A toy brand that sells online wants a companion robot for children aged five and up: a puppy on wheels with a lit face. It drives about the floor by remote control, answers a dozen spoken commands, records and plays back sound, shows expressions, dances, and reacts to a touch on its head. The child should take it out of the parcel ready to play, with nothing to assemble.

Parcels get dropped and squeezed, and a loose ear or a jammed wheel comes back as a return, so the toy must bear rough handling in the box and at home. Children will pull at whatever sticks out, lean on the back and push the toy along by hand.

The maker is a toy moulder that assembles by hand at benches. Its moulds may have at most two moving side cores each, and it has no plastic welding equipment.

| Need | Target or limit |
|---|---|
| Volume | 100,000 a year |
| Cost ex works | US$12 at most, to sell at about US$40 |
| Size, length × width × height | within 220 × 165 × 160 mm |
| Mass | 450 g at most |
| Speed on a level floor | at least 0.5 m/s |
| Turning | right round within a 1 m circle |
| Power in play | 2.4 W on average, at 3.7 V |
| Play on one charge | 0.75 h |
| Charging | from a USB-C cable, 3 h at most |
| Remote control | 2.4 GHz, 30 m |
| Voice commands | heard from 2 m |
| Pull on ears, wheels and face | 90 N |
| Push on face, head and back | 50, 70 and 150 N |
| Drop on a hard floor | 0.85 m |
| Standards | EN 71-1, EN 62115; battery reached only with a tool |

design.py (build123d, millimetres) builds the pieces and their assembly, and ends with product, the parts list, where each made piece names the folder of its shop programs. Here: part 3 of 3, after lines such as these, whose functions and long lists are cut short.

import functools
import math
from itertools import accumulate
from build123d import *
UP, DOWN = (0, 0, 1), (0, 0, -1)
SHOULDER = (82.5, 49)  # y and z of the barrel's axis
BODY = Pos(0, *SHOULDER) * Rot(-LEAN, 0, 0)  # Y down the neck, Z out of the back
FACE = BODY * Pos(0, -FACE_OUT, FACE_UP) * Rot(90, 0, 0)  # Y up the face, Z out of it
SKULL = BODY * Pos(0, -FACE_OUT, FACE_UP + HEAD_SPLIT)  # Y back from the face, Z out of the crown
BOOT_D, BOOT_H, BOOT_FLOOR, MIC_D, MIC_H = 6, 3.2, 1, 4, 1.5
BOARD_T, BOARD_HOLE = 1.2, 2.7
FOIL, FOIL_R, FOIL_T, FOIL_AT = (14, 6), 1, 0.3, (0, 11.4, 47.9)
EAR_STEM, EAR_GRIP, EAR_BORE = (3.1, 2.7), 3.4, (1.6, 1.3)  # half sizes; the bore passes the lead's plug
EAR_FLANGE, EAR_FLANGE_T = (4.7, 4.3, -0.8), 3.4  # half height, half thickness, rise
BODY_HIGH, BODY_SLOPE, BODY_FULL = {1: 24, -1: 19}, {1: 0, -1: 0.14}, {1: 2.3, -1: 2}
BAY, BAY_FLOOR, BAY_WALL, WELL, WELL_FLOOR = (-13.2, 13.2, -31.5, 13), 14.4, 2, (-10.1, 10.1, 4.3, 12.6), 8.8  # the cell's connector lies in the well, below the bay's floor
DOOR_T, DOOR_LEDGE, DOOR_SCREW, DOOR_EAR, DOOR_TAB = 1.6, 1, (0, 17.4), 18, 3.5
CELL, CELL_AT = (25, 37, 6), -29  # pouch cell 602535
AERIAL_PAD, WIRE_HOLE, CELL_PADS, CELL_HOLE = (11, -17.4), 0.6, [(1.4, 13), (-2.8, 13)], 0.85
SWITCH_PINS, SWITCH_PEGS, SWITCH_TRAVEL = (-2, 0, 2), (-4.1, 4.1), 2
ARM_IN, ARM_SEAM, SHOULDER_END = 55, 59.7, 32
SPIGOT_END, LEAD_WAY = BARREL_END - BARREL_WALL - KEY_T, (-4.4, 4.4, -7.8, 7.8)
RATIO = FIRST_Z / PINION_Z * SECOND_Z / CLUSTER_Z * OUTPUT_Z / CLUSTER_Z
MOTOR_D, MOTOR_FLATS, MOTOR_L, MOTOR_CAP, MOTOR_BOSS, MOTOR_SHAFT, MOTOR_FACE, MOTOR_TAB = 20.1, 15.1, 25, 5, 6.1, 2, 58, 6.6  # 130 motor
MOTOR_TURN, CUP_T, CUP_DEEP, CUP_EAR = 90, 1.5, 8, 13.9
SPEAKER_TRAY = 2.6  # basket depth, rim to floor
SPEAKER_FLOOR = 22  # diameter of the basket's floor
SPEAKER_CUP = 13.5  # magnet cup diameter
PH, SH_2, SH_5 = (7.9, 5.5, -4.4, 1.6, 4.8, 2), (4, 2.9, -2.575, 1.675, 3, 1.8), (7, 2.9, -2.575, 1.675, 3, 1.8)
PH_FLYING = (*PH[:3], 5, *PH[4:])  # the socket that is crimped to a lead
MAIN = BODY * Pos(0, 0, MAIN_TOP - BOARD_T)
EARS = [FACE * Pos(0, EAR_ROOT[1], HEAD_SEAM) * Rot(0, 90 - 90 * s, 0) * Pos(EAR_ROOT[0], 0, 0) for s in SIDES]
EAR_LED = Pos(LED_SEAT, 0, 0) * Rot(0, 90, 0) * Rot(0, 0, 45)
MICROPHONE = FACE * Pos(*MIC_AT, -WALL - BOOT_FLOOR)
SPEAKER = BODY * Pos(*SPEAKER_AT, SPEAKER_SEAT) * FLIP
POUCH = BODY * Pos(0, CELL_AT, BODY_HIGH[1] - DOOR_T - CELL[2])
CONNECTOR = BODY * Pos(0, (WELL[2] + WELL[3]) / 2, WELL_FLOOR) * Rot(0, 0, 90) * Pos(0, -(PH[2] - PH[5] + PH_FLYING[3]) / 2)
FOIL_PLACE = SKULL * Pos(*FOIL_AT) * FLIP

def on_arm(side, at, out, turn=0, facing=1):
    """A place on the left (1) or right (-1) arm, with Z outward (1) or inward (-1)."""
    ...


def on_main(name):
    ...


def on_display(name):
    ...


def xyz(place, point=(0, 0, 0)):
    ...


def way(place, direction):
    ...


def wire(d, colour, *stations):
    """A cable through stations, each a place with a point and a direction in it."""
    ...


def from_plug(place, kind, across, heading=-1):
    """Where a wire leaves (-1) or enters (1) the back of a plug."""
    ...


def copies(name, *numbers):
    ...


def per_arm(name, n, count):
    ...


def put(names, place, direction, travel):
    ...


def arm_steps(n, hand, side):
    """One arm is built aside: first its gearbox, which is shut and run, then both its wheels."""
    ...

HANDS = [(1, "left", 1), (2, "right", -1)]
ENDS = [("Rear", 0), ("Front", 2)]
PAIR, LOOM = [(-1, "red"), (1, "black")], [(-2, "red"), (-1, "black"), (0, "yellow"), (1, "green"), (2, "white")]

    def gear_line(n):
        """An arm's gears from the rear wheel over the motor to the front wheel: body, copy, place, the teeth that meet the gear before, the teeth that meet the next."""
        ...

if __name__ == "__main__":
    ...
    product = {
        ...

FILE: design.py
        "bodies": {
            "frame": ["Chest shell-1"],
            "switch lever": ["Switch lever-1"],
            **{f"{hand} {body}": [gear] for n, hand, _ in HANDS for body, gear, *_ in gear_line(n)},
            **{f"{hand} rotor": [f"Motor shaft-{n}", f"Pinion-{n}"] for n, hand, _ in HANDS},
            **{f"{hand} {end.lower()} wheel": [f"{end} {part}-{n}" for part in ("hub", "disc", "tyre")] + [f"{part}-{n + k}" for part in ("Drive shaft", "Output gear", "Wheel clip")] for n, hand, _ in HANDS for end, k in ENDS},
        },
        "joins": [
            ["Speaker gasket-1", "Chest shell-1", "glue"], ["Cell pad-1", "Back shell-1", "glue"], ["Touch foil-1", "Head top-1", "glue"],
            ["Microphone boot-1", "Face shell-1", "press"], ["Microphone-1", "Microphone boot-1", "press"], ["Baffle-1", "Face board-1", "stake"],
            *[[part, "Main board-1", "solder"] for part in ["USB socket-1", "Power switch-1", "Loom socket-1", *copies("Motor socket", 1, 2), *copies("Signal socket", 1, 2)]],
            *[[part, "Face board-1", "solder"] for part in ["Loom socket-2", *copies("Signal socket", 3, 4, 5)]],
            *[[f"{kind} plug-{n}", f"{kind} socket-{n}", "press"] for kind, count in (("Cell", 1), ("Motor", 2), ("Loom", 2), ("Signal", 5)) for n in range(1, count + 1)],
            *[[f"{a}-{n}", f"{b}-{n}", how] for n, _, _ in HANDS for a, b, how in [("Ear tip", "Ear", "glue"), ("Ear LED", "Ear", "press"), ("Pinion", "Motor shaft", "press")]],
            *[join for n, _, _ in HANDS for end, k in ENDS for join in [
                [f"Output gear-{n + k}", f"Drive shaft-{n + k}", "press"], [f"Drive shaft-{n + k}", f"{end} hub-{n}", "press"], [f"{end} disc-{n}", f"{end} hub-{n}", "glue"]]],
            *[join for n, hand, _ in HANDS for join in [
                [f"{hand.title()} shoulder panel-1", f"{hand.title()} outer shell-1", "glue"],
                *[[pin_copy, f"{hand.title()} outer shell-1", "press"] for pin_copy in per_arm("Gear pin", n, 4) + per_arm("Idler pin", n, 4)],
                *[[bush_copy, f"{hand.title()} inner shell-1", "press"] for bush_copy in per_arm("Bush", n, 4)]]],
        ],
        "joints": [
            *[{"name": f"{hand} {body}", "type": "hinge", "on": "frame", "moves": f"{hand} {body}", "at": xyz(on_arm(s, at, ARM_SEAM)), "axis": [1, 0, 0]} for n, hand, s in HANDS for body, _, at, _, _ in gear_line(n)],
            {"name": "power", "type": "slide", "on": "frame", "moves": "switch lever", "at": xyz(on_main("switch")), "axis": [-1, 0, 0], "range": [0, SWITCH_TRAVEL]},
        ],
        "couples": [{"follows": f"{hand} {body}", "drive": f"{hand} {before}", "ratio": -teeth / met, "between": [gear, before_gear]}
                    for n, hand, _ in HANDS for (before, before_gear, _, _, teeth), (body, gear, _, met, _) in zip(gear_line(n), gear_line(n)[1:])],
        "rolls": {"along": [0, -1, 0], "wheels": [[f"{hand} {end} wheel", f"{end.title()} tyre-{n}"] for n, hand, _ in HANDS for end in ("front", "rear")]},
        # The motor turns 9000 rpm on a level floor (0.6 m/s), is rated 0.62 mN m, and stalls at 1.85 mN m and 0.8 A; the two trains pass 66% of it.
        # Both wheels of a side turn as one, so in a turn the hard front tyres spin and give way sideways. A side's tyres slip at 30 to 50 mN m, under the stall torque, and so guard the gears.
        "drives": [{"joint": f"{hand} rear wheel", "by": [f"Motor-{n}", f"Motor shaft-{n}"], "rated": round(0.00062 * RATIO * 0.66, 3), "peak": round(0.00185 * RATIO * 0.66, 3), "speed": round(9000 * 6 / RATIO)} for n, hand, _ in HANDS],
        # Rails: USB 5 V 0.25 A to the charger and its lamp; while it is plugged in, it holds the power switch's MOSFETs off. Cell 3.7 V, 0.65 A on average in play, to which the controller dims the LEDs and slows the straight runs, and 1.9 A with both motors stalled, through a 1.5 A
        #   resettable fuse and those MOSFETs to the motor drivers, the amplifier and two regulators: 3.3 V 0.6 A for controller, flash and radio, and a 5 V 0.3 A step-up for the face board.
        #   The power switch cuts the drives; the controller reads the cell's voltage and warns when it is low.
        # Cell: its plug meets a socket on a flying lead from the board, which draws out of the bay with it.
        # Motors: a DRV8837 bridge each (1.8 A); a pair of 26 AWG wires from a PH plug through the shoulder's spigot. No brakes or encoders.
        # Speaker: PAM8302 amplifier, held to 0.5 W, a pair from an SH plug. Microphone: the controller's input, a pair through the neck. Aerial: a quarter wave of wire on the radio.
        # Face board: five-wire loom through the neck; its driver scans the 19 dots and the ear LEDs (a plugged pair each); its touch chip has a 3.3 V regulator of its own, and reads the foil by one wire on pin 1 of its plug.
        "cables": [
            *[wire(1, colour, (POUCH, (3.4 - k * 0.8, CELL[1], CELL[2] / 2), (0, 1, 0)), (BODY, (7.8, 10.4 + k * 0.7, 17), (0.5, -0.2, -1)), from_plug(CONNECTOR, PH, k, 1)) for k, colour in PAIR],
            *[wire(1, colour, (MAIN, (*pad, BOARD_T), UP), (BODY, (4 - k * 0.6, 8 - k, 4), (0.4, -1, 0)), (BODY, (1, -2 + k, 5.4), (-1, -0.2, 0.2)), (BODY, (-7.6 - k * 0.8, 0.4, 9), (-0.2, 0.8, 0.8)),
                   (CONNECTOR, (k, PH_FLYING[3], PH[1] / 2), (0, -1, 0))) for (k, colour), pad in zip(PAIR, CELL_PADS)],
            *[wire(1, colour, from_plug(on_main(f"{hand} motor"), PH, s * k), (BODY, (s * 20.6, k * 0.7 - 2.8, 1.6), (s, 0.6, k * 0.25)), (BODY, (s * SPIGOT_END, -k * 2.2, k * 3.4), (s, -k * 0.3, k * 0.5)),
                   (on_arm(s, SHOULDER, MOTOR_FACE, MOTOR_TURN), (k * MOTOR_TAB, 0, -MOTOR_L - 3), (k * 0.5, 0, 1)))
              for _, hand, s in HANDS for k, colour in PAIR],
            *[wire(0.7, colour, from_plug(on_main("speaker"), SH_2, -k / 2), (BODY, (-16.6 - k * 0.5, -24.4 - k * 0.5, -2.4), DOWN), (BODY, (-9, -21.4 - k * 0.5, -6.4), (1, 0.5, 0)),
                   (SPEAKER, (k * SPEAKER_CUP * 0.1, -(SPEAKER_FLOOR + SPEAKER_CUP) / 4, -SPEAKER_TRAY - 1.3), UP)) for k, colour in PAIR],
            *[wire(0.7, colour, from_plug(on_main("loom"), SH_5, k), (BODY, (k - 3.2, -39, 4), (0, -1, 0)), (BODY, (k - 9.5, -57.5, -4.5), (-0.45, -1, 0)), from_plug(on_display("loom"), SH_5, -k, 1)) for k, colour in LOOM],
            *[wire(0.6, colour, from_plug(on_main("microphone"), SH_2, k / 2), (BODY, (4.4 + k / 2, -39, 4), (0, -1, 0)), (MICROPHONE, (k * 0.8, 0, -MIC_H - 0.2), UP)) for k, colour in PAIR],
            *[wire(0.6, colour, from_plug(on_display(f"{hand} ear"), SH_2, k / 2), (FACE, (s * 5.6 + k * 0.4, 31.5, -10.2), (0, 1, 0.4)), (EARS[n - 1], (-EAR_GRIP - EAR_FLANGE_T, -s * k * 0.4, 0), (1, 0, 0)),
                   (EARS[n - 1], (6, -s * k * 0.4, 0), (1, 0, 0)), (EARS[n - 1] * EAR_LED, (-s * k * 1.25, 0, -4), UP)) for n, hand, s in HANDS for k, colour in PAIR],
            wire(0.6, "yellow", from_plug(on_display("foil"), SH_2, -0.5), (FACE, (15, 22, -14), (0, 0, -1)), (FACE, (11, 12, -21), (-1, 0, 0)), (FACE, (7, 28, -17), (0, 1, 0.3)), (FOIL_PLACE, (-5.6, 1.5, FOIL_T), DOWN)),
            wire(0.7, "white", (MAIN, (*AERIAL_PAD, BOARD_T), UP), (MAIN, (AERIAL_PAD[0], AERIAL_PAD[1] + 4, 7.5), (0, 1, 0)), (MAIN, (AERIAL_PAD[0], AERIAL_PAD[1] + 25, 7.5), (0, 1, 0))),
        ],
        "order": [
            *[step for hand in HANDS for step in arm_steps(*hand)],
            *[{"group": f"{hand} ear", "steps": [{"put": [f"Ear-{n}"]}, put(f"Ear LED-{n}", EARS[n - 1], (1, 0, 0), 12), put(f"Ear tip-{n}", EARS[n - 1], (1, 0, 0), 8)]} for n, hand, _ in HANDS],
            {"group": "face board", "steps": [{"put": ["Face board-1"]}, put(["Loom socket-2", *copies("Signal socket", 3, 4, 5)], FACE, DOWN, 5), put("Baffle-1", FACE, UP, 15)]},
            {"group": "crown", "steps": [{"put": ["Head top-1"]}, put("Touch foil-1", SKULL, DOWN, 55)]},
            {"group": "head", "steps": [
                {"put": ["Face shell-1"]}, put("Face lens-1", FACE, DOWN, 20), put("@face board", FACE, DOWN, 20), put(copies("Baffle screw", 1, 2, 3, 4), FACE, DOWN, 20),
                put("Microphone boot-1", FACE, DOWN, 20), put("Microphone-1", FACE, DOWN, 20), put("@left ear", FACE, DOWN, 20), put("@right ear", FACE, DOWN, 20),
                put(copies("Signal plug", 3, 4, 5), FACE, (0, 1, 0), 6), put("Loom plug-2", FACE, (0, -1, 0), 6),  # the foil's lead is long enough to be plugged with the crown lying beside
                put("@crown", FACE, DOWN, 20), put("Crown screw-1", SKULL, DOWN, 85), put("Head jaw-1", SKULL, DOWN, 50), put(copies("Head screw", 1, 2), SKULL, DOWN, 60)]},
            {"group": "main board", "steps": [
                {"put": ["Main board-1"]}, put(["USB socket-1", "Loom socket-1", *copies("Signal socket", 1, 2), *copies("Motor socket", 1, 2)], BODY, UP, 8), put(["Power switch-1", "Switch lever-1"], BODY, UP, 8)]},
            {"group": "connector", "steps": [{"put": ["Cell socket-1"]}, put("Cell plug-1", CONNECTOR, (0, -1, 0), 8)]},
            {"put": ["Chest shell-1"]}, put([f"Speaker {part}-1" for part in ("basket", "cone", "gasket", "terminals")], BODY, UP, 25), put("@main board", BODY, UP, 15), put(copies("Main board screw", 1, 2), BODY, UP, 15),
            {"put": ["Signal plug-1"], "path": [way(BODY, (0, -4, 0)), way(BODY, (0, 0, 25))]},
            put("@left arm", BODY, UP, 40), put(per_arm("Root screw", 1, 2), BODY, UP, 20), put("@right arm", BODY, UP, 40), put(per_arm("Root screw", 2, 2), BODY, UP, 20), put("@head", BODY, UP, 60),
            *[{"put": [f"Motor plug-{n}"], "path": [way(BODY, (s * 6, 0, 0)), way(BODY, (0, 0, 25))]} for n, _, s in HANDS],
            {"put": ["Loom plug-1", "Signal plug-2"], "path": [way(BODY, (0, -4, 0)), way(BODY, (0, 0, 25))]},
            put("Back shell-1", BODY, UP, 60), put(copies("Body screw", 1, 2, 3, 4), BODY, DOWN, 30),  # the cell's socket is passed through the back's window first, and plugged outside the bay
            put("Cell pad-1", BODY, UP, 20), put("@connector", BODY, UP, 20), put("Cell-1", BODY, UP, 20),
            {"put": ["Battery door-1"], "turn": {"at": xyz(BODY, (0, BAY[2] - DOOR_LEDGE, BODY_HIGH[1] - DOOR_T)), "axis": [1, 0, 0], "angle": 20}, "path": [way(BODY, (0, 3, 1.2)), way(BODY, (0, 0, 15))]},
            put("Door screw-1", BODY, UP, 20),
        ],
        "show": [
            {"move": {"power": SWITCH_TRAVEL}, "seconds": 0.4},
            {"light": True, "seconds": 0.6},
            {"move": {"roll": 260}, "seconds": 1.6},
            {"move": {"roll": 120}, "seconds": 0.9},
            {"move": {"roll": 220}, "seconds": 0.7},
            {"move": {"roll": 0}, "seconds": 1.5},
        ],
        "spec": {"grams": 350, "size": [146, 196, 141], "volts": 3.7, "watts": 2.4, "run_hours": 0.75,
                 # the pull test for toys on what a child might tear off, and a hand on the lens, the head and the back
                 "loads": [*[{"on": name, "newtons": 90, "way": along} for name, along in [("Ear tip-1", [1, 0, 0]), ("Front tyre-1", [-1, 0, 0]), ("Rear tyre-1", [-1, 0, 0]), ("Face lens-1", way(FACE, UP))]],
                           {"on": "Face lens-1", "newtons": 50, "way": way(FACE, DOWN)}, {"on": "Head top-1", "newtons": 70, "way": DOWN}, {"on": "Back shell-1", "newtons": 150, "way": DOWN}]},
    }
